**Hand-over after visit: brew kettle for small cafés and home brewers**

The customer sells to cafés that steep cold coffee overnight and to people who mash and boil beer. Both want one brew kettle: an upright pot with a loose lid, two carrying handles, a drain tap low on the front, a thermometer port above it and a lift-out strainer. They expect 10,000 a year.

What they need:
- A 35 litre batch, grounds included, under the closed lid.
- Goes into a cooler bay 520 mm wide, deep and high, lid on and tap shut.
- It stands on a 390 mm square hob glass without the pot's wall overhanging the edge. Gas and induction are both used.
- 10 kg at most, empty. Two people carry it full; the handles must take twice the full weight.
- Plain water runs down to the tap's level in 6 minutes or less.
- The tap works with one hand, 50 N at most, and survives 100 N from someone forcing it when it is already shut or open. Old coffee turns rancid, so it must come apart for cleaning with ordinary spanners.
- Grounds of 0.5 mm and up stay behind. The strainer lifts out without tools.

It must mate with:
- 1/2 NPT male hose fittings at the outlet.
- 1/2 NPT male thermometers, with dials up to 75 mm and probes up to 150 mm. The port is supplied closed.
- 1/2 NPT female pick-up tubes inside the pot, which some owners add.

It sees boiling water, coffee acids, wort and brewery cleaners, often left standing overnight. There is no pressure. Everything wetted must be fit for food.

Cost aim: 70 euros ex works.

We are a metal housewares maker with presses, spinning, wire and tube bending, machining, welding and polishing. Around us are foundries, forges, rubber and plastics moulders, glass and enamel works, platers, and stockists of fasteners, seals and wire cloth.

## Design

**What the batch and the cooler settle**

A 300 mm bore needs 495 mm of depth for 35 litres. With the base and a lid handle that passes 520 mm. A 400 mm bore is low enough but overhangs the 390 mm hob glass. I take 350 mm, with the rim 420 mm above the table. The inside depth is 415 mm, so the brim volume is 0.0962 m² × 0.415 m = 40 litres. The lid is recessed into the bore, which leaves about 38.5 litres under it.

At the limits, 10 kg of kettle and 35 kg of brew weigh 441 N. Twice that is 883 N, so I size the handles for 900 N, 450 N each.

**One drawn pot, with the heat spread only underneath**

A rolled and welded body has a seam to grind and clean. At 10,000 a year, draw tools pay. The blank is about 850 mm for a 351 mm pot, a ratio of 2.4, too much for one stroke. The pot is therefore drawn three times with an anneal, in 1.0 mm 304. Its outside corner radius is 6 mm. A 1.5 mm wall would add 0.57 m² × 0.5 mm of steel, 2.3 kg, and take the 8.3 kg kettle to 10.6 kg.

Thin 304 spreads heat badly and hardly works on induction. Clad sheet for the whole body would cure both, but we would buy 0.57 m² of it to heat 0.1 m². The 70 euro aim speaks against it. Instead a 3 mm aluminium disc and a 0.6 mm ferritic 430 cap are brazed under the floor. The cap's flared edge laps the pot's corner and closes in the aluminium.

The rim is curled to a 7 mm bead, which tucks the cut edge away. The lid is 0.8 mm 304, drawn once, with a 3° crown. Its recess has 1 mm of play a side.

**Carrying 900 N on a 1 mm wall**

Each side handle is a loop of 8 mm drawn 304 rod. The bar's axis is 50 mm out from the welds and 48 mm from the end of the upset collars. Each leg carries 225 N, so the rod sees 225 × 48 / 50.3 mm³ = 215 MPa against a yield of 400. A 6 mm rod would see about 510 MPa. The ends are upset to 10 mm, because welding softens them; there the stress is 115 MPa.

Welded straight to the wall, each leg would put 11 N m into a 10 mm spot. A 3 mm pressed bracket, 147 by 36 mm, spreads it instead. Four rivets hold each bracket. The lower two are pulled with about 0.5 kN each, under 40 MPa in their 4.2 mm shanks. Rivets also swell in their holes and so seal them.

The three grips are silicone, moulded over the rods, since boiling liquid heats the metal.

**A tap that empties fast and opens for cleaning**

With 308 mm of head, a 15 mm bore and a discharge coefficient of 0.6, the water reaches the tap's level in about 3.8 minutes. A 10 mm reduced bore would take 2.25 times as long, 8.5 minutes. So the valve is full bore: a 24 mm ball bored 15 mm.

A bought one-piece valve doesn't open for cleaning, and a bolted three-piece one adds parts. I use a body and a screwed end cap, both investment cast because hexagons, boss and stop lugs come with the casting. Liquid stands in this valve overnight, so body, cap, ball and stem are 316. The rest of the steelwork stays 304, apart from the base cap, for cost.

The brew presses with only 4 kPa, too little to push a ball against its seat. The cap therefore squeezes each PTFE seat by 0.08 mm, an estimated 800 N. That asks for pocket floors within 0.02 mm and seats within 0.03 mm. The same friction holds the lever at any setting.

The stem enters from inside and its collar can't blow out. It is 26.3 mm long and passes a 26.9 mm mouth. A washer, an O-ring and an adjustable packing seal it.

The lever is 3 by 16 mm strip with a turned-down tab that meets a lug at each end of 90°. At 100 N on the tip, 77 mm out, the lever sees 61 MPa beside its hole and the tab about 580 N. Gussets and a pad back the lugs.

**Three threads through one wall**

The wall is pressed flat round both ports, because a 32 mm flange on the round wall would gap by 0.7 mm at its sides. The drain nipple has 1/2 NPT at both ends: the valve goes outside, a pick-up tube inside. The thermometer's coupling is flush inside, so the strainer slides past. Both are turned 304, welded all round inside.

The drain is 60 mm up. With its lever open, the valve then turns on its thread clear of the table. The thermometer port is 96 mm higher. The lever's sleeve reaches 42.5 mm above the drain's axis and a 75 mm dial hangs 37.5 mm below its own, which leaves 16 mm.

**Keeping the grounds out of the drain**

A mesh fine enough for grounds can't carry them. So a bought disc with 0.3 mm openings lies on a 1 mm perforated plate. From brim to drain, 360 mm of head can bear on a clogged bed: 340 N, taken as 350. Five bent-wire legs at 130 mm radius carry it and leave room for the nipple.

A silicone channel round the edge has a lip 0.4 mm larger than the bore a side. It wipes the wall and folds past the rivet tails. A central wire loop lifts the strainer out; a 150 mm probe stops about 30 mm short of it if the loop stands across the port, but only a few millimetres short if the loop points at the port.

**Shapes the processes ask for**

- Bent rod and wire: inside radii of at least one diameter, and straights between bends.
- Turned fittings: stock hexagons, bar or thick tube, with run-outs at the threads.
- Lever: a progressive die, with its hole clear of the bends.
- Perforated plate: holes wider than the sheet is thick.

The O-ring, lock nut and mesh are bought.

**Order of assembly**

1. Braze the base. Weld in the nipple and coupling.
2. Mould the grips on their rods. Weld the handles to brackets and lid, then rivet the brackets on.
3. Build the valve: first seat, stem from inside, shut ball onto the tang, gasket, cap with the second seat. Then packing, gland, lever and nut.
4. Screw on the valve and plug with PTFE tape.
5. Weld legs, mesh and loop to the plate, stretch on the edge channel, lower it in and add the lid.

**Check against the brief**

The model that follows doesn't yet have the changes I ask for under "Strainer without tools" and "Open before release"; it can't be released until those are in.

- Batch of 35 litres: met, about 38.5 under the lid.
- Cooler bay: met, 467 wide, 432 deep and 462 mm high.
- Hob glass: met, 352 mm across the pot.
- Gas and induction: the 430 cap suits both; heating up is to be tested.
- Mass: met, 8.3 kg.
- Twice the full weight: the rod holds by the sum above, provided that the weld's heat stays within its 2 mm collars. The wall, at an estimated 230 MPa, relies on its hardening in the draw. To be tested.
- Draining: about 3.8 minutes, to be tested.
- Lever force: estimated 28 N at the tip, and up to 46 N on the tightest valve, whose seats are squeezed by 0.13 mm. To be tested, as are the stops at 100 N and the stem's tang and flats on a tight valve.
- Cleaning with spanners: met, the valve comes apart with 10, 14, 25 and 27 mm ones. PTFE creeps, so whether the seats seal again after boiling and refitting is to be tested.
- Grounds: the 0.3 mm mesh meets it; the lip's seal after passing the rivets is to be tested.
- Strainer without tools: met with the port plugged. Missed with a thermometer fitted, which must first be unscrewed with a spanner. The coupling must become a union with a winged nut, whose loose half carries the 1/2 NPT socket and comes away by hand with the thermometer; its seal, its room above the lever and its price have to be worked out.
- Dial: met, 16 mm above the lever's sleeve.
- Probe: met with the strainer's loop set across the port. With the loop pointing at the port only a few millimetres are left, to be tested.
- 1/2 NPT: met in pitch, taper and crests. All three sockets are bored 18.3 mm before tapping, the usual size for this thread and its crests' diameter at the mouth: 21.22 - 2 × 1.45 = 18.3 mm. A bore of 18.8 mm would leave the crests 0.25 mm a side blunter there, and the joints would depend on their tape.
- Heat, cleaners and food: met for boiling water, coffee acids and wort, as the wetted pieces are 304, 316, PTFE and silicone; the last two must be ordered in food grades. Not shown for cleaners left overnight: chlorinated ones pit 304 and strong caustic attacks silicone, so the customer must name those in use, for soak tests. Outside, caustic eats the aluminium braze at the base's edge; unless a test in caustic cleaners shows that it lasts, the edge needs another seal.
- Cost: not costed, so the 70 euros aren't shown; pieces, tools and labour have to be priced. The cost aim is served by the local base and by keeping 316 to the valve.

Trade-off I accept:
- About 4.6 litres stay below the drain unless the owner adds a pick-up tube.

Open before release:
- Half a metre of hose on the outlet adds suction, to about 800 N on a clogged strainer, and the plate then yields at the legs' feet. It must get thicker or have more legs, worked out for that load.
- Some 20 N on the strainer's rim between two legs tips it when empty, which could let grounds past. The legs must stand further out.
- Brazing aluminium to stainless is the least certain process here and needs peel and heat-shock tests.

design.py (build123d, millimetres) builds the pieces and their assembly, and ends with product, the parts list, where each made piece names the folder of its shop programs. Its other words: bodies: what moves as one, the first standing still; joins: how the copies of a body hold; joints: a tree, each at 0 in the pose drawn; holds_by: the pair that keeps a setting, or hand, or load; loose: taken away before the rest moves; stops: copies that meet at the end of a range; order: each copy with the way it comes from, and how far; show: about six seconds of the product at work; carries: the load of its use; yearly: how many are made in a year; spec: the ratings, loads, sizes and flows of such a product; tolerances: datums, sizes and fits that matter, by piece.

FILE: design.py
"""Stainless brew kettle, 10 US gallons, with a 1/2 NPT ball valve, a plugged thermometer port and a false bottom."""
from math import cos, pi, radians, sin, sqrt, tan

from build123d import *


# Pot and layered base
POT_R, POT_H, WALL, POT_CORNER = 175, 420, 1, 6  # POT_R is inside
RIM_R, BEAD = 184.5, 7  # the curled rim: its reach and its height
CORE_D, CORE_T, CAP_T = 337, 3, 0.6  # layers of the base
CAP_H, CAP_FLARE, CAP_LAP, CAP_BEND = 7, 45, 20, 2  # CAP_LAP: the degrees of the pot's corner that its edge lies on
DRAIN_Z, PLUG_Z, PORT_HOLE = 60, 156, 21.5
LAND_D, LAND_PROUD, LAND_SLOPE = 35, 0.2, 20  # the wall is pressed flat round each port, for its fitting's shoulder
OUTER_R, FLOOR_Z, PORTS = POT_R + WALL, CAP_T + CORE_T, (DRAIN_Z, PLUG_Z)
LAND_Y = -OUTER_R - LAND_PROUD

# Lid
LID_R, LID_T, RECESS_R, LID_BEND, LID_EDGE = 189, 0.8, 174, 3, 0.35  # LID_EDGE: the cut edge is ground round
CROWN_Z, CROWN_SLOPE, CROWN_R = 417, 3, 400  # a shallow cone with a round tip

# Handles, each drawn with its bar along x and its legs toward -y
ROD, ROD_BEND, ROD_KNEE = 8, 16, 14  # bright drawn rod, which yields at 400 MPa
LID_BAR_Z, LID_SPAN, LID_LEG_ANGLE, LID_GRIP_LEG, FOOT_END = 453, 115, 68, 22, 104
FOOT_L, FOOT_T, FOOT_W, FOOT_RUN = 13, 0.4 * ROD, 1.96 * ROD, 1.2 * ROD  # the hammered feet
HANDLE_Z, SIDE_SPAN, SIDE_RISE, SIDE_LEG, SIDE_STUB, SIDE_GRIP_LEG = 345, 112, 38, 37, 21, 18
COLLAR_D, COLLAR_H = 10, 2  # the upset ends that are welded to the domes and take the weld's heat
GRIP_MIDDLE, GRIP_END = (8.7, 9, 9.5), (6, 6.3, 6.5)  # inward, outward and sideways of the rod's axis
GRIP_TAPER = (0.6, 1.1), (0, 0.8), (0.3, 1.1)  # the part of the way from middle to end over which each of these falls
FINGER, SCALLOP, GRIP_SECTIONS = 18, 1.5, 41  # pitch and depth of the four scallops

# Brackets and rivets
BRACKET_L, BRACKET_H, BRACKET_T, BRACKET_CORNER = 147, 36, 3, 3
DOME_TOP, DOME_FLAT, DOME_R, DOME_BLEND = 174, 11, 12, 1.5  # DOME_TOP from the pot's axis
RIVET_ANGLE, RIVET_PITCH, RIVET_HOLE = 22, 24, 4.2
RIVET_HEAD, RIVET_HEAD_H, RIVET_EDGE = 8, 1.5, 0.5
RIVET_TAIL, RIVET_TAIL_H = 6.5, 1.6

# Every pipe thread is 1/2-14 NPT to ASME B1.20.1, tapered 1 in 16 and sealed with PTFE tape
NPT, NPT_PITCH, NPT_TAPER, NPT_HEIGHT = 21.3, 1.814, 1 / 16, 1.45
NPT_TIP, NPT_MOUTH = 20.71, 21.22  # major diameters at a male thread's tip and at a socket's mouth
NPT_LONG, NPT_SHANK, NPT_LEAD = 14, 17, 1.5  # full thread, the male's length with its run-out, and its chamfer
NPT_BORED, NPT_SINK = 17, 21.8  # a socket's depth with its relief groove, and its countersink
NPT_CORE = 18.3  # the sockets' bore before tapping: a wider one would leave their crests blunter than standard
NPT_IN = (NPT_MOUTH - NPT_TIP) / NPT_TAPER + 2 * NPT_PITCH  # hand tight, and two turns by spanner that wedge the flanks

# Wall fittings, drawn along y; a spigot of the pipe's diameter centres each in its hole for welding
PLUG_AF, PLUG_HEAD, COUPLING_D, COUPLING_L = 28, 6, 25, 19
COUPLING_BORE = 16
NIPPLE_BORE, FLANGE_D, FLANGE_T = 15, 32, 2

# Valve, about the ball's centre: outlet toward -y, stem up; full bore, with 1/2 NPT female ends
BORE, BALL_D, BALL_L, SLOT_W, SLOT_Z, TANG_PLAY = 15, 24, 18, 3, 9.2, 0.1
VALVE_END, VALVE_AF, HEX_L = 30, 25, 12
STEP_D, BARREL_D, BAND_D, RAMP, ROOT_R = 29.5, 31, 33, 2, 1
BARREL_Y, BAND_Y, JOINT_Y = -11, 5, 15  # where barrel and band begin, and where the end cap seats on the body
RIB_W, RIB_L, RIB_Z = 20, 3, 15
BOSS, BOSS_CORNER, BOSS_Z = 16, 4, 22
LUG_REACH, LUG_W, LUG_T, LOCK_LUG_W, LOCK_LUG_REACH = 14.5, 5, 3, 7, 14
EAR_ROOT_Z, PAD_Z = 14, 17  # gussets and a pad back the stops against 100 N on the lever
CAP_AF, CAP_ROOT_R, SPIGOT_Y = 27, 0.5, 7
CAP_THREAD, CAP_PITCH, CHAMBER_D, CAP_THREAD_Y, THREAD_LEAD = 28, 1, 26.9, 5.5, 0.7  # M28 x 1
RELIEF_D, RELIEF_W, BORE_LEAD = 26.5, 2, 0.3
GASKET_D, GASKET_ROOM, GASKET_NIP, RING_PLAY = 30.6, 0.5, 0.1, 0.1  # the cap, screwed home, squeezes the gasket by its nip
SEAT_D, SEAT_FRONT, SEAT_BACK, POCKET_Y = 21, 7.6, 11.5, 8
SEAT_NIP = 0.08  # the cap squeezes each seat so much between pocket floor and ball: about 800 N, and 28 N at the lever
FLOOR_TOL, RING_TOL = 0.02, 0.03  # plus or minus, on the floors and the PTFE rings that set the nips of seats and gasket
STEM_HOLE, STEM_PLAY, STEM_COLLAR_D, TANG_Z, STEM_COLLAR_Z = 7, 0.06, 9, 9.5, 12.2
ROOF_D, ROOF_Z, THRUST_T = 9.5, 14.2, 0.8  # the spot face that the stem's collar bears on
STEM_RING, GROOVE_D, GROOVE_Z, GROOVE_W = (5, 1), 5.3, 15.2, 1.3  # the ring lies in the stem and is squeezed 15%
STEM_LEAD, RING_LEAD = (0.15, 0.5), (0.25, 1)  # across and along: on the stem for the packing, in the body for the O-ring
PACKING_D, PACKING_Z, PACKING_T, TAPPED_Z = 11.5, 17.1, 1.2, 17.9
GLAND_THREAD, GLAND_PITCH, GLAND_LEAD, GLAND_NECK_D, GLAND_NECK = 12, 0.5, 0.35, 11.3, 0.9  # M12 x 0.5
GLAND_NOSE = 1  # plain, so that it follows the packing past the tap's run-out
GLAND_AF, GLAND_HEX_Z, GLAND_HEX_H = 14, 22.7, 2.2
STEM_THREAD, STEM_PITCH, STEM_FLATS, STEM_TOP, STEM_RUNOUT = 6, 1, 4, 35.8, 1.5
LEVER_T, LEVER_W, TAB_X, TAB_W = 3, 16, 12, 14
LEVER_Z, LEVER_L, LEVER_BEND, TAB_DROP, KEY_PLAY = 25.3, 77, 3, 6.5, 0.2
CRANK_X, CRANK_RISE, CRANK_ANGLE = 14, 13, 45
LEVER_NECK = [(5, LEVER_W / 2, 4), (7.5, TAB_W / 2, 3)]  # x, y and radius of the corners where it narrows to the tab
SLEEVE_WALL, SLEEVE_EDGE, SLEEVE_X = 1.2, 2, -22.5
LOCK_NUT = (10, 5.2, 9.4, 7)  # hexagon and collar, each across and high
STEM_D, GLAND_Z = STEM_HOLE - STEM_PLAY, PACKING_Z + PACKING_T

# False bottom
SCREEN_D, SCREEN_T, SCREEN_HOLE, SCREEN_PITCH, SCREEN_FIELD = 344, 1, 2.5, 5.5, 328
MESH_T = 0.4  # woven wire of 0.2 with openings of 0.3, which hold coffee grounds
EDGE_GRIP, EDGE_WALL, EDGE_NIP = 5, 1.2, 0.2  # the silicone channel round plate and mesh
LIP_T, LIP_RISE, LIP_NIP = 0.8, 2, 0.4  # its lip wipes the pot's wall and folds past the rivets
WIRE, WIRE_BEND, LOOP_H, LOOP_W, LOOP_L, LEG_R, LEGS = 5, 8, 75, 60, 110, 130, 5

BOTTOM = (Align.CENTER, Align.CENTER, Align.MIN)


def across_y(y):
    """The plane square to the y axis at y, facing +y, with its x upright."""
    return Plane((0, y, 0), x_dir=(0, 0, 1), z_dir=(0, 1, 0))


def strip(path, thickness, side):
    """The section of a sheet that has one face on the path."""
    return Face(path.offset_2d(thickness, side=side))


def hexagon(af, start, end, plane=across_y, chamfered=(True, True)):
    """A hexagon bar from start to end along the plane's normal, its corners chamfered at 30 degrees."""
    r, corner = af / 2, af / sqrt(3) + 0.1
    low, high = ((corner - r) * tan(radians(30)) * c for c in chamfered)
    base, length = plane(start), end - start
    with BuildPart() as bar:
        with BuildSketch(base):
            RegularPolygon(r, 6, major_radius=False)
        extrude(amount=length)
        with BuildSketch(Plane(base.origin, base.x_dir, -base.y_dir)):
            Polygon((0, 0), (r, 0), (corner, low), (corner, length - high), (r, length), (0, length), align=None)
        revolve(axis=Axis(base.origin, base.z_dir), mode=Mode.INTERSECT)
    return bar.part


def turned(profile, axis=Axis.Y):
    """The solid of a closed profile of (radius, place along the axis)."""
    with BuildPart() as solid:
        with BuildSketch(Plane.XY if axis == Axis.Y else Plane.XZ):
            Polygon(*profile, align=None)
        revolve(axis=axis)
    return solid.part


def ring(bore, outside, height):
    with BuildPart() as part:
        with BuildSketch():
            Circle(outside / 2)
            Circle(bore / 2, mode=Mode.SUBTRACT)
        extrude(amount=height)
    return part.part


# ---- Pot, base and lid

def wall_holes():
    """(diameter, plane on the wall's outer face) of the two ports and the eight rivet holes."""
    holes = [(PORT_HOLE, -90, z) for z in PORTS]
    holes += [(RIVET_HOLE, side + angle, HANDLE_Z + dz) for side in (0, 180)
              for angle in (-RIVET_ANGLE, RIVET_ANGLE) for dz in (-RIVET_PITCH / 2, RIVET_PITCH / 2)]
    return [(d, Plane(Rot(Z=angle) * Plane.YZ.offset(OUTER_R).location * Pos(Y=z))) for d, angle, z in holes]


def land(z, depth):
    """All that lies behind a port's flat land and its ramp, taken depth under their outer side."""
    slope = radians(LAND_SLOPE)
    r, y, rise = LAND_D / 2 - depth * tan(slope / 2), LAND_Y + depth, 3 * WALL
    return Pos(Z=z) * turned([(0, y), (r, y), (r + rise / tan(slope), y + rise), (0, y + rise)])


def make_pot(flange_r=None, pierced=True):
    """With flange_r: as drawn, before the flange is curled and the lands are pressed."""
    with BuildPart() as pot:
        with BuildSketch(Plane.XZ):
            with BuildLine() as inside:
                Line((0, FLOOR_Z + WALL), (OUTER_R - POT_CORNER, FLOOR_Z + WALL))
                JernArc((OUTER_R - POT_CORNER, FLOOR_Z + WALL), (1, 0), POT_CORNER - WALL, 90)
                Line((POT_R, FLOOR_Z + POT_CORNER), (POT_R, POT_H - BEAD / 2 - WALL))
                lip = JernArc((POT_R, POT_H - BEAD / 2 - WALL), (0, 1), BEAD / 2 + WALL, -90)
                flat = Line(lip @ 1, (flange_r or RIM_R - BEAD / 2, POT_H))
                if not flange_r:
                    JernArc(flat @ 1, (1, 0), BEAD / 2, -225)
            add(strip(inside.wire(), WALL, Side.RIGHT))
        revolve(axis=Axis.Z)
        if not flange_r:
            bore = Cylinder(POT_R, POT_H, align=BOTTOM, mode=Mode.PRIVATE)
            add([land(z, 0) - bore for z in PORTS])
            add([land(z, WALL) for z in PORTS], mode=Mode.SUBTRACT)
        for d, plane in wall_holes() * pierced:
            with Locations(plane):
                Cylinder(d / 2, 6 * WALL, mode=Mode.SUBTRACT)
    return pot.part


def make_base_core():
    with BuildPart() as core:
        Cylinder(CORE_D / 2, CORE_T, align=BOTTOM)
    return core.part


def make_base_cap(trimmed=True):
    """A dish whose flared edge laps the pot's corner."""
    flare = radians(CAP_FLARE)
    touch = Vector(OUTER_R - POT_CORNER * (1 - sin(flare)), FLOOR_Z + POT_CORNER * (1 - cos(flare)))
    with BuildPart() as cap:
        with BuildSketch(Plane.XZ):
            with BuildLine() as inside:
                FilletPolyline((0, CAP_T), (touch.X - (touch.Y - CAP_T) / tan(flare), CAP_T), touch, radius=CAP_BEND)
                lap = JernArc(touch, (cos(flare), sin(flare)), POT_CORNER, CAP_LAP)
                Line(lap @ 1, lap @ 1 + lap % 1 * CAP_H)
            add(strip(inside.wire(), CAP_T, Side.RIGHT))
        revolve(axis=Axis.Z)
        if trimmed:
            split(bisect_by=Plane.XY.offset(CAP_H), keep=Keep.BOTTOM)
    return cap.part


def crown(r):
    """Height of the lid's upper face at the radius r."""
    return CROWN_Z - r * tan(radians(CROWN_SLOPE))


def make_lid(rim_r=LID_R):
    slope, r = radians(CROWN_SLOPE), RECESS_R - LID_T
    tip = CROWN_R * sin(slope)
    with BuildPart() as lid:
        with BuildSketch(Plane.XZ):
            with BuildLine() as top:
                RadiusArc((0, crown(tip) + CROWN_R * (1 - cos(slope))), (tip, crown(tip)), CROWN_R)
                FilletPolyline((tip, crown(tip)), (r, crown(r)), (r, POT_H + LID_T), (rim_r, POT_H + LID_T), radius=LID_BEND)
            add(strip(top.wire(), LID_T, Side.RIGHT))
        revolve(axis=Axis.Z)
        if rim_r == LID_R:
            fillet(lid.edges().filter_by(GeomType.CIRCLE).group_by(SortBy.LENGTH)[-1], LID_EDGE)
    return lid.part


# ---- Handles

def both_sides(points):
    """A line of points on +x, with its mirror image before it."""
    return [Vector(-p.X, p.Y, p.Z) for p in reversed(points)] + points


def bent(points, radii):
    """The centre line of a rod through the points, bent at each with its radius."""
    with BuildLine() as line:
        FilletPolyline(*points, radius=radii)
    return line.wire()


def rod(path, d):
    with BuildPart() as part:
        with BuildSketch(Plane(path @ 0, z_dir=path % 0)):
            Circle(d / 2)
        sweep(path=path)
    return part.part


def lid_handle_points():
    """Shoulder, knee and tip of the rod's axis on +x; the foot lies along the lid's crown."""
    slope, leg = radians(CROWN_SLOPE), radians(LID_LEG_ANGLE)
    axis = lambda x: crown(x) + ROD / 2 / cos(slope) - LID_BAR_Z
    knee = LID_SPAN / 2 - axis(LID_SPAN / 2) / (tan(leg) - tan(slope))
    return [Vector(LID_SPAN / 2, 0), Vector(knee, axis(knee)), Vector(FOOT_END, axis(FOOT_END))]


def side_handle_points():
    """Shoulder, knee and tip of the rod's axis on +x."""
    knee = Vector(SIDE_SPAN / 2, -SIDE_LEG)
    return [Vector(SIDE_SPAN / 2, 0), knee, knee + Vector(0, -cos(radians(SIDE_RISE)), sin(radians(SIDE_RISE))) * SIDE_STUB]


HANDLE_BENDS = [ROD_KNEE, ROD_BEND, ROD_BEND, ROD_KNEE]


def make_lid_handle():
    shoulder, knee, tip = lid_handle_points()
    way = (tip - knee).normalized()
    heel = Plane(tip - way * (FOOT_L + FOOT_RUN), x_dir=(0, 0, -1), z_dir=way)
    with BuildPart() as foot:
        with BuildSketch(heel):
            Circle(ROD / 2)
        with BuildSketch(heel.offset(FOOT_RUN)) as flat:
            with Locations((0, (FOOT_T - ROD) / 2)):
                SlotOverall(FOOT_W, FOOT_T)
        loft()
        extrude(flat.sketch, amount=FOOT_L)
    with BuildPart() as handle:
        add(rod(bent(both_sides([shoulder, knee, heel.origin]), HANDLE_BENDS), ROD))
        add([foot.part, foot.part.mirror(Plane.YZ)])
    return handle.part


def make_side_handle():
    path = bent(both_sides(side_handle_points()), HANDLE_BENDS)
    with BuildPart() as handle:
        add(rod(path, ROD))
        with Locations(Plane(path @ 0, z_dir=path % 0), Plane(path @ 1, z_dir=-(path % 1))):
            Cylinder(COLLAR_D / 2, COLLAR_H, align=BOTTOM)
    return handle.part


def ease(at, start, end):
    """Rises smoothly from 0 at start to 1 at end."""
    return sin(pi / 2 * min(max((at - start) / (end - start), 0), 1)) ** 2


def grip(points, leg, hollow=True):
    """Oval sections along the rod's bar and shoulders, with four finger scallops on the inside."""
    shoulder, knee, _ = points
    path = bent(both_sides([shoulder, shoulder + (knee - shoulder).normalized() * leg]), ROD_BEND)
    with BuildPart() as part:
        for k in range(GRIP_SECTIONS):
            at = k / (GRIP_SECTIONS - 1)
            inward, outward, sideways = (a + (b - a) * ease(abs(2 * at - 1), *span) for a, b, span in zip(GRIP_MIDDLE, GRIP_END, GRIP_TAPER))
            fingers = abs(at - 0.5) * path.length / FINGER
            inward -= SCALLOP * sin(pi * min(fingers, 2)) ** 2
            with BuildSketch(Plane(path @ at, x_dir=(0, 0, -1), z_dir=path % at)):
                with Locations((0, (outward - inward) / 2)):
                    Ellipse(sideways, (outward + inward) / 2)
        loft()
        if hollow:
            add(rod(bent(both_sides([shoulder, knee]), ROD_BEND), ROD), mode=Mode.SUBTRACT)
    return part.part


def make_lid_grip(hollow=True):
    return grip(lid_handle_points(), LID_GRIP_LEG, hollow)


def make_side_grip(hollow=True):
    return grip(side_handle_points(), SIDE_GRIP_LEG, hollow)


def bracket_form(depth):
    """All that lies behind the bracket's face, taken depth under its outer side."""
    centre = DOME_TOP - sqrt(DOME_R ** 2 - (DOME_FLAT / 2) ** 2)
    with BuildPart() as form:
        with Locations(*[Location((centre, y, 0), (0, 90, 0)) for y in (-SIDE_SPAN / 2, SIDE_SPAN / 2)]):
            Sphere(DOME_R - depth)
        split(bisect_by=Plane.YZ.offset(DOME_TOP - depth), keep=Keep.BOTTOM)
        Cylinder(OUTER_R + BRACKET_T - depth, 3 * BRACKET_H, rotation=(0, 0, 180))
        fillet(form.edges().filter_by(GeomType.BSPLINE), DOME_BLEND + depth)
    return form.part


def make_bracket():
    """About the pot's axis, on +x."""
    with BuildPart() as bracket:
        add(bracket_form(0))
        add(bracket_form(BRACKET_T), mode=Mode.SUBTRACT)
        with BuildSketch(Plane.YZ):
            RectangleRounded(BRACKET_L, BRACKET_H, BRACKET_CORNER)
        extrude(amount=RIM_R, mode=Mode.INTERSECT)
        with Locations(*[Pos(Z=-HANDLE_Z) * plane.location for d, plane in wall_holes() if plane.origin.X > POT_R / 2]):
            Cylinder(RIVET_HOLE / 2, 4 * BRACKET_T, mode=Mode.SUBTRACT)
    return bracket.part


def make_rivet():
    """As set: the shank has swollen to fill its hole. z = 0 is the wall's outer face."""
    head, tail = BRACKET_T + RIVET_EDGE, -WALL - RIVET_TAIL_H
    with BuildPart() as rivet:
        with BuildSketch(Plane.XZ):
            with BuildLine():
                Polyline((0, BRACKET_T + RIVET_HEAD_H), (0, tail), (RIVET_TAIL / 2, tail), (RIVET_TAIL / 2, -WALL), (RIVET_HOLE / 2, -WALL),
                         (RIVET_HOLE / 2, BRACKET_T), (RIVET_HEAD / 2, BRACKET_T), (RIVET_HEAD / 2, head))
                TangentArc((0, BRACKET_T + RIVET_HEAD_H), (RIVET_HEAD / 2, head), tangent=(1, 0))
            make_face()
        revolve(axis=Axis.Z)
        fillet(rivet.edges().sort_by(Axis.Z)[0], RIVET_TAIL_H / 2)
    return rivet.part


# ---- Wall fittings

def npt_male():
    """(radius, distance from the tip) along the crests of a male pipe thread."""
    return [(NPT_TIP / 2 - NPT_LEAD, 0), ((NPT_TIP + NPT_LEAD * NPT_TAPER) / 2, NPT_LEAD),
            (NPT / 2, (NPT - NPT_TIP) / NPT_TAPER), (NPT / 2, NPT_SHANK)]


def npt_socket():
    """(radius, distance from the mouth) along a socket; its tapered thread is drawn plain, at the pipe's diameter, like the relief behind it."""
    return [(NPT_SINK / 2, 0), (NPT / 2, (NPT_SINK - NPT) / 2), (NPT / 2, NPT_BORED)]


def make_coupling():
    """The thermometer's 1/2 NPT socket, flush with the inside of the wall. y = 0 is the wall's outer face."""
    return turned([*[(r, depth - COUPLING_L) for r, depth in npt_socket()], (COUPLING_BORE / 2, NPT_BORED - COUPLING_L), (COUPLING_BORE / 2, WALL),
                   (NPT / 2, WALL), (NPT / 2, 0), (COUPLING_D / 2, 0), (COUPLING_D / 2, -COUPLING_L)])


def make_plug():
    """y = 0 is its tip."""
    with BuildPart() as plug:
        add(hexagon(PLUG_AF, -NPT_SHANK - PLUG_HEAD, -NPT_SHANK))
        add(turned([(0, 0), *[(r, -along) for r, along in npt_male()], (0, -NPT_SHANK)]))
    return plug.part


def make_nipple():  # the inner thread takes a pick-up tube
    """y = 0 is the wall's outer face."""
    outer, inner = -FLANGE_T - NPT_SHANK, WALL + NPT_SHANK
    return turned([(NIPPLE_BORE / 2, outer), *[(r, outer + along) for r, along in npt_male()],
                   (FLANGE_D / 2, -FLANGE_T), (FLANGE_D / 2, 0), (NPT / 2, 0),
                   *[(r, inner - along) for r, along in reversed(npt_male())], (NIPPLE_BORE / 2, inner)])


# ---- Ball valve

def port(way, pocket_y):
    """The room from the ball's chamber through a seat's pocket, which begins at pocket_y, to a 1/2 NPT mouth, toward +y or -y."""
    steps = [(0, pocket_y), (SEAT_D / 2 + BORE_LEAD, pocket_y), (SEAT_D / 2, pocket_y + BORE_LEAD), (SEAT_D / 2, SEAT_BACK),
             (BORE / 2, SEAT_BACK), (BORE / 2, VALVE_END - NPT_BORED),
             *[(r, VALVE_END - depth) for r, depth in reversed(npt_socket())], (0, VALVE_END)]
    return turned([(r, way * y) for r, y in steps])

def valve_body_outside():
    step_y, stop_x = HEX_L - VALVE_END, -TAB_W / 2
    with BuildPart() as body:
        with BuildSketch() as barrel:
            Polygon((0, step_y), (STEP_D / 2, step_y), (STEP_D / 2, BARREL_Y - RAMP), (BARREL_D / 2, BARREL_Y), (BARREL_D / 2, BAND_Y - RAMP),
                    (BAND_D / 2, BAND_Y), (BAND_D / 2, JOINT_Y), (0, JOINT_Y), align=None)
            fillet(barrel.vertices().filter_by_position(Axis.X, 1, BAND_D).filter_by_position(Axis.Y, step_y + 1, BAND_Y), 3)
        revolve(axis=Axis.Y)
        add(hexagon(VALVE_AF, -VALVE_END, step_y, chamfered=(True, False)))
        with BuildSketch(Plane.XZ.offset(-step_y - RIB_L - 1)):  # cross rib
            with Locations((0, RIB_Z / 2)):
                RectangleRounded(RIB_W, RIB_Z, 1.5)
        extrude(amount=RIB_L)
        with BuildSketch():  # stem boss
            RectangleRounded(BOSS, BOSS, BOSS_CORNER)
        extrude(amount=BOSS_Z)
        fillet(body.edges(Select.NEW), ROOT_R)
        with BuildSketch(Plane.XZ.offset(TAB_W / 2)):  # the ears; the right one is the stop when shut
            Polygon((0, 0), (BOSS / 2, 0), (BOSS / 2, EAR_ROOT_Z), (LUG_REACH, BOSS_Z - LUG_T), (LUG_REACH, BOSS_Z), (0, BOSS_Z), align=None)
            mirror(about=Plane.YZ)
        extrude(amount=LUG_W)
        with BuildSketch():  # the stop when open, and the pad at its foot
            Polygon((0, 0), (0, BOSS / 2), (stop_x, BOSS / 2), (stop_x, LUG_REACH), (stop_x - LUG_W, LUG_REACH), (stop_x - LUG_W, 0), align=None)
        extrude(amount=BOSS_Z)
        Box(-stop_x, LUG_REACH, PAD_Z, align=(Align.MAX, Align.MIN, Align.MIN))
        with BuildSketch(Plane.XY.offset(BOSS_Z)):
            with Locations((0, -LOCK_LUG_REACH / 2)):  # front lug
                RectangleRounded(LOCK_LUG_W, LOCK_LUG_REACH, 1)
        extrude(amount=-LUG_T)
    return body.part


def make_valve_body():
    with BuildPart() as body:
        add(valve_body_outside())
        add(port(-1, POCKET_Y), mode=Mode.SUBTRACT)
        add(turned([(0, -POCKET_Y), (CHAMBER_D / 2, -POCKET_Y), (CHAMBER_D / 2, CAP_THREAD_Y), (CAP_THREAD / 2, CAP_THREAD_Y),
                    (CAP_THREAD / 2, JOINT_Y - GASKET_ROOM), (GASKET_D / 2, JOINT_Y - GASKET_ROOM), (GASKET_D / 2, JOINT_Y),
                    (0, JOINT_Y)]), mode=Mode.SUBTRACT)
        add(turned([(0, 0), (ROOF_D / 2, 0), (ROOF_D / 2, ROOF_Z), (STEM_HOLE / 2 + RING_LEAD[0], ROOF_Z), (STEM_HOLE / 2, ROOF_Z + RING_LEAD[1]),
                    (STEM_HOLE / 2, PACKING_Z), (PACKING_D / 2, PACKING_Z), (PACKING_D / 2, TAPPED_Z), (GLAND_THREAD / 2, TAPPED_Z),
                    (GLAND_THREAD / 2, BOSS_Z), (0, BOSS_Z)], Axis.Z), mode=Mode.SUBTRACT)
    return body.part


def make_end_cap():
    r, hex_y = CAP_THREAD / 2, VALVE_END - HEX_L
    with BuildPart() as cap:
        add(turned([(0, SPIGOT_Y), (r - THREAD_LEAD, SPIGOT_Y), (r, SPIGOT_Y + THREAD_LEAD), (r, JOINT_Y - RELIEF_W),
                    (RELIEF_D / 2, JOINT_Y - RELIEF_W), (RELIEF_D / 2, JOINT_Y), (BAND_D / 2, JOINT_Y), (BAND_D / 2, hex_y), (0, hex_y)]))
        add(hexagon(CAP_AF, hex_y, VALVE_END, chamfered=(False, True)))
        fillet(cap.edges().filter_by(GeomType.LINE).filter_by_position(Axis.Y, hex_y - 0.1, hex_y + 0.1), CAP_ROOT_R)
        add(port(1, SPIGOT_Y), mode=Mode.SUBTRACT)
    return cap.part


def make_ball():
    """Shut: the bore lies along x, the slot along y."""
    with BuildPart() as ball:
        Sphere(BALL_D / 2, rotation=(0, 90, 0))
        Box(BALL_L, BALL_D + 1, BALL_D + 1, mode=Mode.INTERSECT)
        Cylinder(BORE / 2, BALL_D, rotation=(0, 90, 0), mode=Mode.SUBTRACT)
        with Locations((0, 0, SLOT_Z)):
            Box(SLOT_W, BALL_D, BALL_D, align=BOTTOM, mode=Mode.SUBTRACT)
    return ball.part


def make_body_gasket():  # drawn free
    return ring(CAP_THREAD + RING_PLAY, GASKET_D - RING_PLAY, GASKET_ROOM + GASKET_NIP)


def make_seat():  # drawn free
    """z = 0 is the centre of its dish."""
    with BuildPart() as seat:
        with Locations((0, 0, SEAT_FRONT)):
            add(ring(BORE, SEAT_D - RING_PLAY, SEAT_BACK + SEAT_NIP - SEAT_FRONT))
        Sphere(BALL_D / 2, mode=Mode.SUBTRACT)
    return seat.part


def make_thrust_washer():
    return ring(STEM_HOLE, STEM_COLLAR_D, THRUST_T)


def make_o_ring(bore, cord):
    with BuildPart() as o_ring:
        Torus((bore + cord) / 2, cord / 2)
    return o_ring.part


def make_packing():  # drawn free
    """It lies on the solid floor of its box; the gland, at 2 N m, spreads it against stem and wall."""
    return ring(STEM_HOLE, PACKING_D - RING_PLAY, PACKING_T)


def make_stem():
    r, collar_top = STEM_THREAD / 2, ROOF_Z - THRUST_T
    with BuildPart() as stem:
        add(turned([(0, TANG_Z), (STEM_COLLAR_D / 2, TANG_Z), (STEM_COLLAR_D / 2, collar_top), (STEM_D / 2, collar_top),
                    (STEM_D / 2, LEVER_Z - STEM_LEAD[1]), (STEM_D / 2 - STEM_LEAD[0], LEVER_Z), (r, LEVER_Z),
                    (r, STEM_TOP - THREAD_LEAD), (r - THREAD_LEAD, STEM_TOP), (0, STEM_TOP)], Axis.Z))
        with Locations((0, 0, GROOVE_Z)):
            add(ring(GROOVE_D, STEM_COLLAR_D, GROOVE_W), mode=Mode.SUBTRACT)
        with Locations((0, 0, TANG_Z)), GridLocations(SLOT_W - TANG_PLAY + STEM_D, 0, 2, 1):  # tang
            Box(STEM_D, 2 * STEM_D, STEM_COLLAR_Z - TANG_Z, align=BOTTOM, mode=Mode.SUBTRACT)
        with Locations((0, 0, LEVER_Z)), GridLocations(0, STEM_FLATS + STEM_D, 1, 2):  # flats for the lever
            Box(2 * STEM_D, STEM_D, STEM_TOP, align=BOTTOM, mode=Mode.SUBTRACT)
    return stem.part


def make_gland():
    r, neck = GLAND_THREAD / 2, GLAND_NECK_D / 2
    with BuildPart() as gland:
        add(turned([(0, GLAND_Z), (neck, GLAND_Z), (neck, GLAND_Z + GLAND_NOSE), (r, GLAND_Z + GLAND_NOSE + GLAND_LEAD),
                    (r, GLAND_HEX_Z - GLAND_NECK), (neck, GLAND_HEX_Z - GLAND_NECK), (neck, GLAND_HEX_Z), (0, GLAND_HEX_Z)], Axis.Z))
        add(hexagon(GLAND_AF, GLAND_HEX_Z, GLAND_HEX_Z + GLAND_HEX_H, Plane.XY.offset, (False, True)))
        Cylinder(STEM_HOLE / 2, STEM_TOP, align=BOTTOM, mode=Mode.SUBTRACT)
    return gland.part


def lever_points():
    """The lever's middle line in x, z from its underside at the stem: tab's end, tab's corner, the crank's two corners, tip."""
    mid, tab = LEVER_T / 2, TAB_X + LEVER_T / 2
    top = Vector(-CRANK_X - CRANK_RISE / tan(radians(CRANK_ANGLE)), mid + CRANK_RISE)
    return [Vector(tab, -TAB_DROP), Vector(tab, mid), Vector(-CRANK_X, mid), top, Vector(-LEVER_L, top.Y)]


def make_lever():
    with BuildPart() as lever:
        with BuildSketch(Plane.XZ):
            middle = bent(lever_points(), LEVER_BEND + LEVER_T / 2)
            add([strip(middle, LEVER_T / 2, side) for side in (Side.LEFT, Side.RIGHT)])
        extrude(amount=LEVER_W, both=True)
        with BuildSketch():
            with BuildLine():
                tip = JernArc((-LEVER_L, 0), (0, 1), LEVER_W / 2, -90)
                edge = FilletPolyline(tip @ 1, *[(x, y) for x, y, _ in LEVER_NECK], (2 * TAB_X, TAB_W / 2), radius=[r for _, _, r in LEVER_NECK])
                Line(edge @ 1, (2 * TAB_X, 0))
                mirror(about=Plane.XZ)
            make_face()
        extrude(amount=2 * CRANK_RISE, both=True, mode=Mode.INTERSECT)
        with BuildSketch():  # keyed hole
            Circle((STEM_THREAD + KEY_PLAY) / 2)
            Rectangle(2 * STEM_THREAD, STEM_FLATS + KEY_PLAY, mode=Mode.INTERSECT)
        extrude(amount=LEVER_T, mode=Mode.SUBTRACT)
    return lever.part


def make_sleeve(hollow=True):
    _, _, low, top, tip = lever_points()
    centre = tip + Vector(LEVER_W / 2, 0)
    middle = Plane.XZ * bent([low, top, centre], LEVER_BEND + LEVER_T / 2)
    width, height = LEVER_W + 2 * SLEEVE_WALL, LEVER_T + 2 * SLEEVE_WALL
    with BuildPart() as sleeve:
        with BuildSketch(Plane(middle @ 0, x_dir=(0, 1, 0), z_dir=middle % 0)):
            RectangleRounded(width, height, SLEEVE_EDGE)
        sweep(path=middle)
        with BuildSketch(Plane.YZ.offset(centre.X)):  # round end
            with Locations((0, centre.Y)):
                RectangleRounded(width, height, SLEEVE_EDGE)
            split(bisect_by=Plane.YZ)
        revolve(axis=Axis((centre.X, 0, 0), (0, 0, 1)), revolution_arc=180)
        split(bisect_by=Plane.YZ.offset(SLEEVE_X), keep=Keep.BOTTOM)
        if hollow:
            add(make_lever(), mode=Mode.SUBTRACT)
    return sleeve.part


def make_lock_nut():
    af, hex_height, collar, height = LOCK_NUT
    with BuildPart() as nut:
        add(hexagon(af, 0, hex_height, Plane.XY.offset))
        Cylinder(collar / 2, height, align=BOTTOM)
        fillet(nut.edges().sort_by(Axis.Z)[-1], 0.7)
        Hole(STEM_THREAD / 2)
    return nut.part


# ---- False bottom

def screen_rows():
    """(y, number of holes) of each row of the staggered field; every row is centred on x = 0."""
    step = SCREEN_PITCH * sin(radians(60))
    last = int(SCREEN_FIELD / 2 / step)
    rows = [(k, sqrt((SCREEN_FIELD / 2) ** 2 - (k * step) ** 2) / SCREEN_PITCH) for k in range(-last, last + 1)]
    return [(k * step, 2 * int(reach + 0.5) if k % 2 else 2 * int(reach) + 1) for k, reach in rows]


def make_false_bottom():
    holes = [Wire.make_circle(SCREEN_HOLE / 2, Plane(((i - (count - 1) / 2) * SCREEN_PITCH, y, 0)))
             for y, count in screen_rows() for i in range(count)]
    return Solid.extrude(Face(Wire.make_circle(SCREEN_D / 2), holes), (0, 0, SCREEN_T))


def make_mesh():  # its weave is drawn as a plain sheet
    with BuildPart() as mesh:
        Cylinder(SCREEN_D / 2, MESH_T, align=BOTTOM)
    return mesh.part


def edge_gasket_outline():
    """(radius, z) round the channel's outside, from its lower to its upper inner edge; z = 0 is the plate's underside."""
    inner, back, top, tip = SCREEN_D / 2 - EDGE_GRIP, SCREEN_D / 2 + EDGE_WALL, SCREEN_T + MESH_T + EDGE_WALL, POT_R + LIP_NIP
    return [(inner, -EDGE_WALL), (back, -EDGE_WALL), (back, top - 1.5 * LIP_T), (tip, top + LIP_RISE - LIP_T), (tip, top + LIP_RISE),
            (back, top), (inner, top)]


def make_edge_gasket():
    with BuildPart() as gasket:
        add(turned(edge_gasket_outline(), Axis.Z))
        with Locations((0, 0, EDGE_NIP / 2)):
            Cylinder(SCREEN_D / 2, SCREEN_T + MESH_T - EDGE_NIP, align=BOTTOM, mode=Mode.SUBTRACT)
    return gasket.part


def loop_points():
    return both_sides([Vector(LOOP_W / 2, 0, LOOP_H - WIRE / 2), Vector(LOOP_W / 2, 0, WIRE / 2), Vector(LOOP_L / 2, 0, WIRE / 2)])


def make_wire_loop():  # five are legs, one is the lifting handle
    return rod(bent(loop_points(), WIRE_BEND), WIRE)


# ---- Places

VALVE_Y, PLUG_Y = LAND_Y - FLANGE_T - NPT_SHANK + NPT_IN - VALVE_END, LAND_Y - COUPLING_L + NPT_IN
SCREEN_Z = FLOOR_Z + WALL + LOOP_H

if __name__ == "__main__":
    valve = Pos(0, VALVE_Y, DRAIN_Z)
    lever_place = valve * Pos(Z=LEVER_Z)
    lid_bar = Location((0, 0, LID_BAR_Z), (90, 0, 0))
    rise = radians(SIDE_RISE)
    side_bar = Plane((DOME_TOP + SIDE_STUB + SIDE_LEG * cos(rise), 0, HANDLE_Z + SIDE_LEG * sin(rise)),
                     x_dir=(0, -1, 0), z_dir=(-sin(rise), 0, cos(rise))).location
    sides = [Rot(Z=0), Rot(Z=180)]
    bracket, side_handle, side_grip, rivet = make_bracket(), make_side_handle(), make_side_grip(), make_rivet()
    seat, wire_loop, ends = make_seat(), make_wire_loop(), [valve * Rot(X=90), valve * Rot(X=-90)]
    assembly = Compound(children=[
        Pos() * make_pot(),  # Pot-1
        Pos(Z=CAP_T) * make_base_core(),  # Base core-1
        Pos() * make_base_cap(),  # Base cap-1
        Pos() * make_lid(),  # Lid-1
        lid_bar * make_lid_handle(),  # Lid handle-1
        lid_bar * make_lid_grip(),  # Lid grip-1
        *[side * Pos(Z=HANDLE_Z) * bracket for side in sides],  # Bracket
        *[side * side_bar * side_handle for side in sides],  # Side handle
        *[side * side_bar * side_grip for side in sides],  # Side grip
        *[plane.location * rivet for d, plane in wall_holes() if d == RIVET_HOLE],  # Rivet
        Pos(0, LAND_Y, PLUG_Z) * make_coupling(),  # Coupling-1
        Location((0, PLUG_Y, PLUG_Z), (0, 90, 0)) * make_plug(),  # Plug-1
        Pos(0, LAND_Y, DRAIN_Z) * make_nipple(),  # Nipple-1
        valve * make_valve_body(),  # Valve body-1
        valve * make_end_cap(),  # End cap-1
        ends[1] * Pos(Z=JOINT_Y - GASKET_ROOM - GASKET_NIP / 2) * make_body_gasket(),  # Body gasket-1
        valve * make_ball(),  # Ball-1
        *[end * Pos(Z=-SEAT_NIP / 2) * seat for end in ends],  # Seat
        valve * make_stem(),  # Stem-1
        valve * Pos(Z=ROOF_Z - THRUST_T) * make_thrust_washer(),  # Thrust washer-1
        valve * Pos(Z=GROOVE_Z + GROOVE_W / 2) * make_o_ring(*STEM_RING),  # Stem O-ring-1
        valve * Pos(Z=PACKING_Z) * make_packing(),  # Packing-1
        valve * make_gland(),  # Gland nut-1
        lever_place * make_lever(),  # Lever-1
        lever_place * make_sleeve(),  # Sleeve-1
        lever_place * Location((0, 0, LEVER_T), (0, 0, 20)) * make_lock_nut(),  # Lock nut-1
        Pos(Z=SCREEN_Z) * make_false_bottom(),  # False bottom-1
        Pos(Z=SCREEN_Z + SCREEN_T) * make_mesh(),  # Mesh-1
        Pos(Z=SCREEN_Z) * make_edge_gasket(),  # Edge gasket-1
        *[Rot(Z=k * 360 / LEGS) * Location((0, LEG_R, SCREEN_Z), (180, 0, 0)) * wire_loop for k in range(LEGS)],  # Wire loop
        Pos(Z=SCREEN_Z + SCREEN_T + MESH_T) * wire_loop,  # Wire loop-6
    ])


def made(folder, material="stainless steel 304", finish="stainless steel", **more):
    return {"folder": folder, "material": material, "finish": finish, **more}


def thread(male, d, pitch, start, end, axis=(0, 1, 0)):
    return {"male": male, "d": d, "pitch": pitch, "from": [start * a for a in axis], "to": [end * a for a in axis]}


def held(band, *faces, **more):
    return {"features": [{"at": at, "place": band} for at in faces], **more}


def put(copies, way, travel):
    return {"put": copies, "from": way, "travel": travel}


def moulded_on(copy, way):
    return put([copy], way, 60)  # it isn't slid on, but injected round the metal in its mould


UP, DOWN, FRONT, BACK = [0, 0, 1], [0, 0, -1], [0, -1, 0], [0, 1, 0]
RIVETS = [(f"Rivet-{k + 1}", f"Bracket-{k // 4 + 1}", list(plane.z_dir)) for k, (d, plane) in enumerate(wall_holes()[2:])]
LEG_COPIES, SCREEN_HANDLE = [f"Wire loop-{k + 1}" for k in range(LEGS)], f"Wire loop-{LEGS + 1}"
STEM_DROP = (STEM_TOP + TANG_Z) / 2  # centres the stem in the chamber, so that it passes the mouth
HEAD_BAR = 0.04  # the pot is open: only the depth of the brew presses
JOINT_FACE, SEAT_MID, GASKET_MID = [0, JOINT_Y, -(BAND_D + GASKET_D) / 4], (SEAT_D + BORE) / 4, (GASKET_D + CAP_THREAD) / 4
PTFE = {"material": "PTFE", "finish": "white plastic"}

product = {
    "name": "Brew kettle with ball valve",
    "yearly": 10000,
    "pieces": {
        "Pot": made("pot"),
        "Base core": made("base_core", "aluminium 1050-H14", "aluminium"),
        "Base cap": made("base_cap", "stainless steel 430"),
        "Lid": made("lid"),
        "Lid handle": made("lid_handle"),
        "Lid grip": made("lid_grip", "silicone", "black rubber"),
        "Bracket": made("bracket"),
        "Side handle": made("side_handle"),
        "Side grip": made("side_grip", "silicone", "black rubber"),
        "Rivet": made("rivet", set=True),
        "Coupling": made("coupling", threads=[thread(False, NPT, NPT_PITCH, -COUPLING_L, NPT_LONG - COUPLING_L)]),
        "Plug": made("plug", threads=[thread(True, NPT, NPT_PITCH, -NPT_LONG, 0)]),
        "Nipple": made("nipple", threads=[thread(True, NPT, NPT_PITCH, -FLANGE_T - NPT_SHANK, NPT_LONG - FLANGE_T - NPT_SHANK),
                                          thread(True, NPT, NPT_PITCH, WALL + NPT_SHANK - NPT_LONG, WALL + NPT_SHANK)]),
        "Valve body": made("valve_body", "stainless steel 316", threads=[
            thread(False, NPT, NPT_PITCH, -VALVE_END, NPT_LONG - VALVE_END),
            thread(False, CAP_THREAD, CAP_PITCH, CAP_THREAD_Y, JOINT_Y - GASKET_ROOM),
            thread(False, GLAND_THREAD, GLAND_PITCH, TAPPED_Z, BOSS_Z, UP)]),
        "End cap": made("end_cap", "stainless steel 316", threads=[
            thread(False, NPT, NPT_PITCH, VALVE_END - NPT_LONG, VALVE_END),
            thread(True, CAP_THREAD, CAP_PITCH, SPIGOT_Y, JOINT_Y - RELIEF_W)]),
        "Body gasket": made("body_gasket", **PTFE),
        "Ball": made("ball", "stainless steel 316"),
        "Seat": made("seat", **PTFE),
        "Stem": made("stem", "stainless steel 316", threads=[thread(True, STEM_THREAD, STEM_PITCH, LEVER_Z + STEM_RUNOUT, STEM_TOP, UP)]),
        "Thrust washer": made("thrust_washer", **PTFE),
        "Stem O-ring": {"bought": f"ORING {STEM_RING[0]}x{STEM_RING[1]}", "material": "silicone", "finish": "red rubber"},
        "Packing": made("packing", **PTFE),
        "Gland nut": made("gland_nut", threads=[thread(True, GLAND_THREAD, GLAND_PITCH, GLAND_Z + GLAND_NOSE, GLAND_HEX_Z - GLAND_NECK, UP)]),
        "Lever": made("lever"),
        "Sleeve": made("sleeve", "PVC", "#1f56c8 plastic"),  # soft, plasticised vinyl
        "Lock nut": {"bought": "ISO7040 M6", "material": "stainless steel 304", "finish": "stainless steel"},
        "False bottom": made("false_bottom"),
        "Mesh": {"bought": f"woven wire filter disc {SCREEN_D}, 50 mesh, 0.3 mm openings", "material": "stainless steel 304",
                 "finish": "stainless steel", "grams": 95},
        "Edge gasket": made("edge_gasket", "silicone", "black rubber"),
        "Wire loop": made("wire_loop"),
    },
    "tolerances": {  # the floors are measured from the joint's face, the rings over their height
        "Valve body": held(FLOOR_TOL, [0, -SEAT_BACK, SEAT_MID], [0, JOINT_Y - GASKET_ROOM, GASKET_MID], datums=[JOINT_FACE]),
        "End cap": held(FLOOR_TOL, [0, SEAT_BACK, SEAT_MID], datums=[JOINT_FACE]),
        "Seat": held(RING_TOL, [SEAT_D / 2 - 2 * BORE_LEAD, 0, SEAT_FRONT]),
        "Body gasket": held(RING_TOL, [GASKET_MID, 0, GASKET_ROOM + GASKET_NIP]),
    },
    "bodies": {
        "kettle": ["Pot-1"],
        "lid": ["Lid-1", "Lid handle-1", "Lid grip-1"],
        "spindle": ["Ball-1", "Stem-1", "Stem O-ring-1", "Lever-1", "Sleeve-1", "Lock nut-1"],
    },

    "joins": [
        # the base is brazed under pressure over both whole faces, with flux and Al-Si filler, which also fills the edge gap
        *[[a, b, "braze"] for a, b in (("Base core-1", "Pot-1"), ("Base core-1", "Base cap-1"), ("Base cap-1", "Pot-1"))],
        *[[name, "Pot-1", "weld"] for name in ("Coupling-1", "Nipple-1")],  # TIG, all round inside
        ["Lid handle-1", "Lid-1", "weld"],  # spot welds
        ["Lid grip-1", "Lid handle-1", "overmould"],
        *[[f"Side handle-{k}", f"Bracket-{k}", "weld"] for k in (1, 2)],  # resistance butt welds
        *[[f"Side grip-{k}", f"Side handle-{k}", "overmould"] for k in (1, 2)],
        *[[name, "Pot-1", "stake"] for name, _, _ in RIVETS],  # the heads hold the brackets; the swollen shanks seal the holes
        ["Sleeve-1", "Lever-1", "overmould"],
        *[[name, "False bottom-1", "weld"] for name in LEG_COPIES],  # TIG
        [SCREEN_HANDLE, "Mesh-1", "weld"], ["Mesh-1", "False bottom-1", "weld"],  # spot welds; the handle's go through the mesh
        *[[name, "Pot-1", "rests"] for name in LEG_COPIES],  # the false bottom lifts straight out
    ],
    "joints": [
        {"name": "valve", "type": "hinge", "on": "kettle", "moves": "spindle", "at": [0, VALVE_Y, DRAIN_Z], "axis": UP,
         "range": [0, 90], "holds_by": ["Seat-1", "Ball-1"]},
        {"name": "lid", "type": "slide", "on": "kettle", "moves": "lid", "at": [0, 0, POT_H], "axis": UP, "range": [0, 120], "loose": True},
    ],
    "stops": [{"joint": "valve", "at": angle, "between": ["Lever-1", "Valve body-1"]} for angle in (0, 90)],
    "order": [
        {"put": ["Base cap-1"]},
        put(["Base core-1"], UP, 20),
        put(["Pot-1"], UP, 20),
        put(["Coupling-1", "Nipple-1"], FRONT, 30),
        *[step for k, way in ((1, [1, 0, 0]), (2, [-1, 0, 0])) for step in (
            {"group": f"handle {k}", "steps": [{"put": [f"Side handle-{k}"]}, moulded_on(f"Side grip-{k}", way),
                                               put([f"Bracket-{k}"], [-way[0], 0, 0], 20)]},
            put([f"@handle {k}"], way, 40))],
        *[put([name], way, 15) for name, _, way in RIVETS],
        {"group": "valve", "steps": [
            {"put": ["Valve body-1"]},
            put(["Seat-1"], BACK, 40),
            {"group": "stem", "steps": [{"put": ["Stem-1"]}, put(["Thrust washer-1"], UP, 30), put(["Stem O-ring-1"], UP, 30)]},
            {"put": ["@stem"], "path": [[0, 0, -STEM_DROP], [0, 40, 0]]},
            put(["Ball-1"], BACK, 40),
            put(["Body gasket-1"], BACK, 20),
            {"group": "cap", "steps": [{"put": ["End cap-1"]}, put(["Seat-2"], FRONT, 20)]},
            put(["@cap"], BACK, 20),  # screwed home with 50 N m, it loads seats and gasket
            {"group": "lever", "steps": [{"put": ["Lever-1"]}, moulded_on("Sleeve-1", [-1, 0, 0])]},
            *[put([name], UP, 30) for name in ("Packing-1", "Gland nut-1", "@lever", "Lock nut-1")]]},
        put(["@valve"], FRONT, 40),  # screwed on by the cap's hexagon, with its lever open, until it is tight and upright
        put(["Plug-1"], FRONT, 30),
        {"group": "filter", "steps": [{"put": ["False bottom-1"]}, put(LEG_COPIES, DOWN, 20), put(["Mesh-1"], UP, 20), put([SCREEN_HANDLE], UP, 20),
                                      put(["Edge gasket-1"], UP, 100)]},  # stretched over the rim
        put(["@filter"], UP, POT_H),
        {"group": "lid", "steps": [{"put": ["Lid handle-1"]}, moulded_on("Lid grip-1", UP), put(["Lid-1"], DOWN, 30)]},
        put(["@lid"], UP, 40),
    ],
    "show": [{"move": {"lid": 110}, "seconds": 1.2}, {"move": {"lid": 0}, "seconds": 1.2},
             {"move": {"valve": 90}, "seconds": 1.8}, {"move": {"valve": 0}, "seconds": 1.8}],
    "carries": [{"on": ["Pot-1"], "newtons": 400}, {"on": ["Mesh-1"], "newtons": 350}],  # the brew; its head on the bed of grounds as it drains
    "spec": {
        "size": [467, None, 462], "grams": 8300,
        "mates": [[name, "1/2 NPT"] for name in ("Valve body-1", "Coupling-1", "Nipple-1")],
        "loads": [*[{"on": f"Side handle-{k}", "newtons": 450, "way": UP} for k in (1, 2)],  # lifted at twice its full weight
                  {"in": "Pot-1", "bar": HEAD_BAR}],
        "flows": [{"of": "water", "bar": HEAD_BAR, "in": [0, LAND_Y + NPT_SHANK, DRAIN_Z], "out": [0, VALVE_Y - VALVE_END + 1, DRAIN_Z],
                   "open": {"valve": 90}, "shut": {"valve": 0}, "bore": 14}],
    },
}
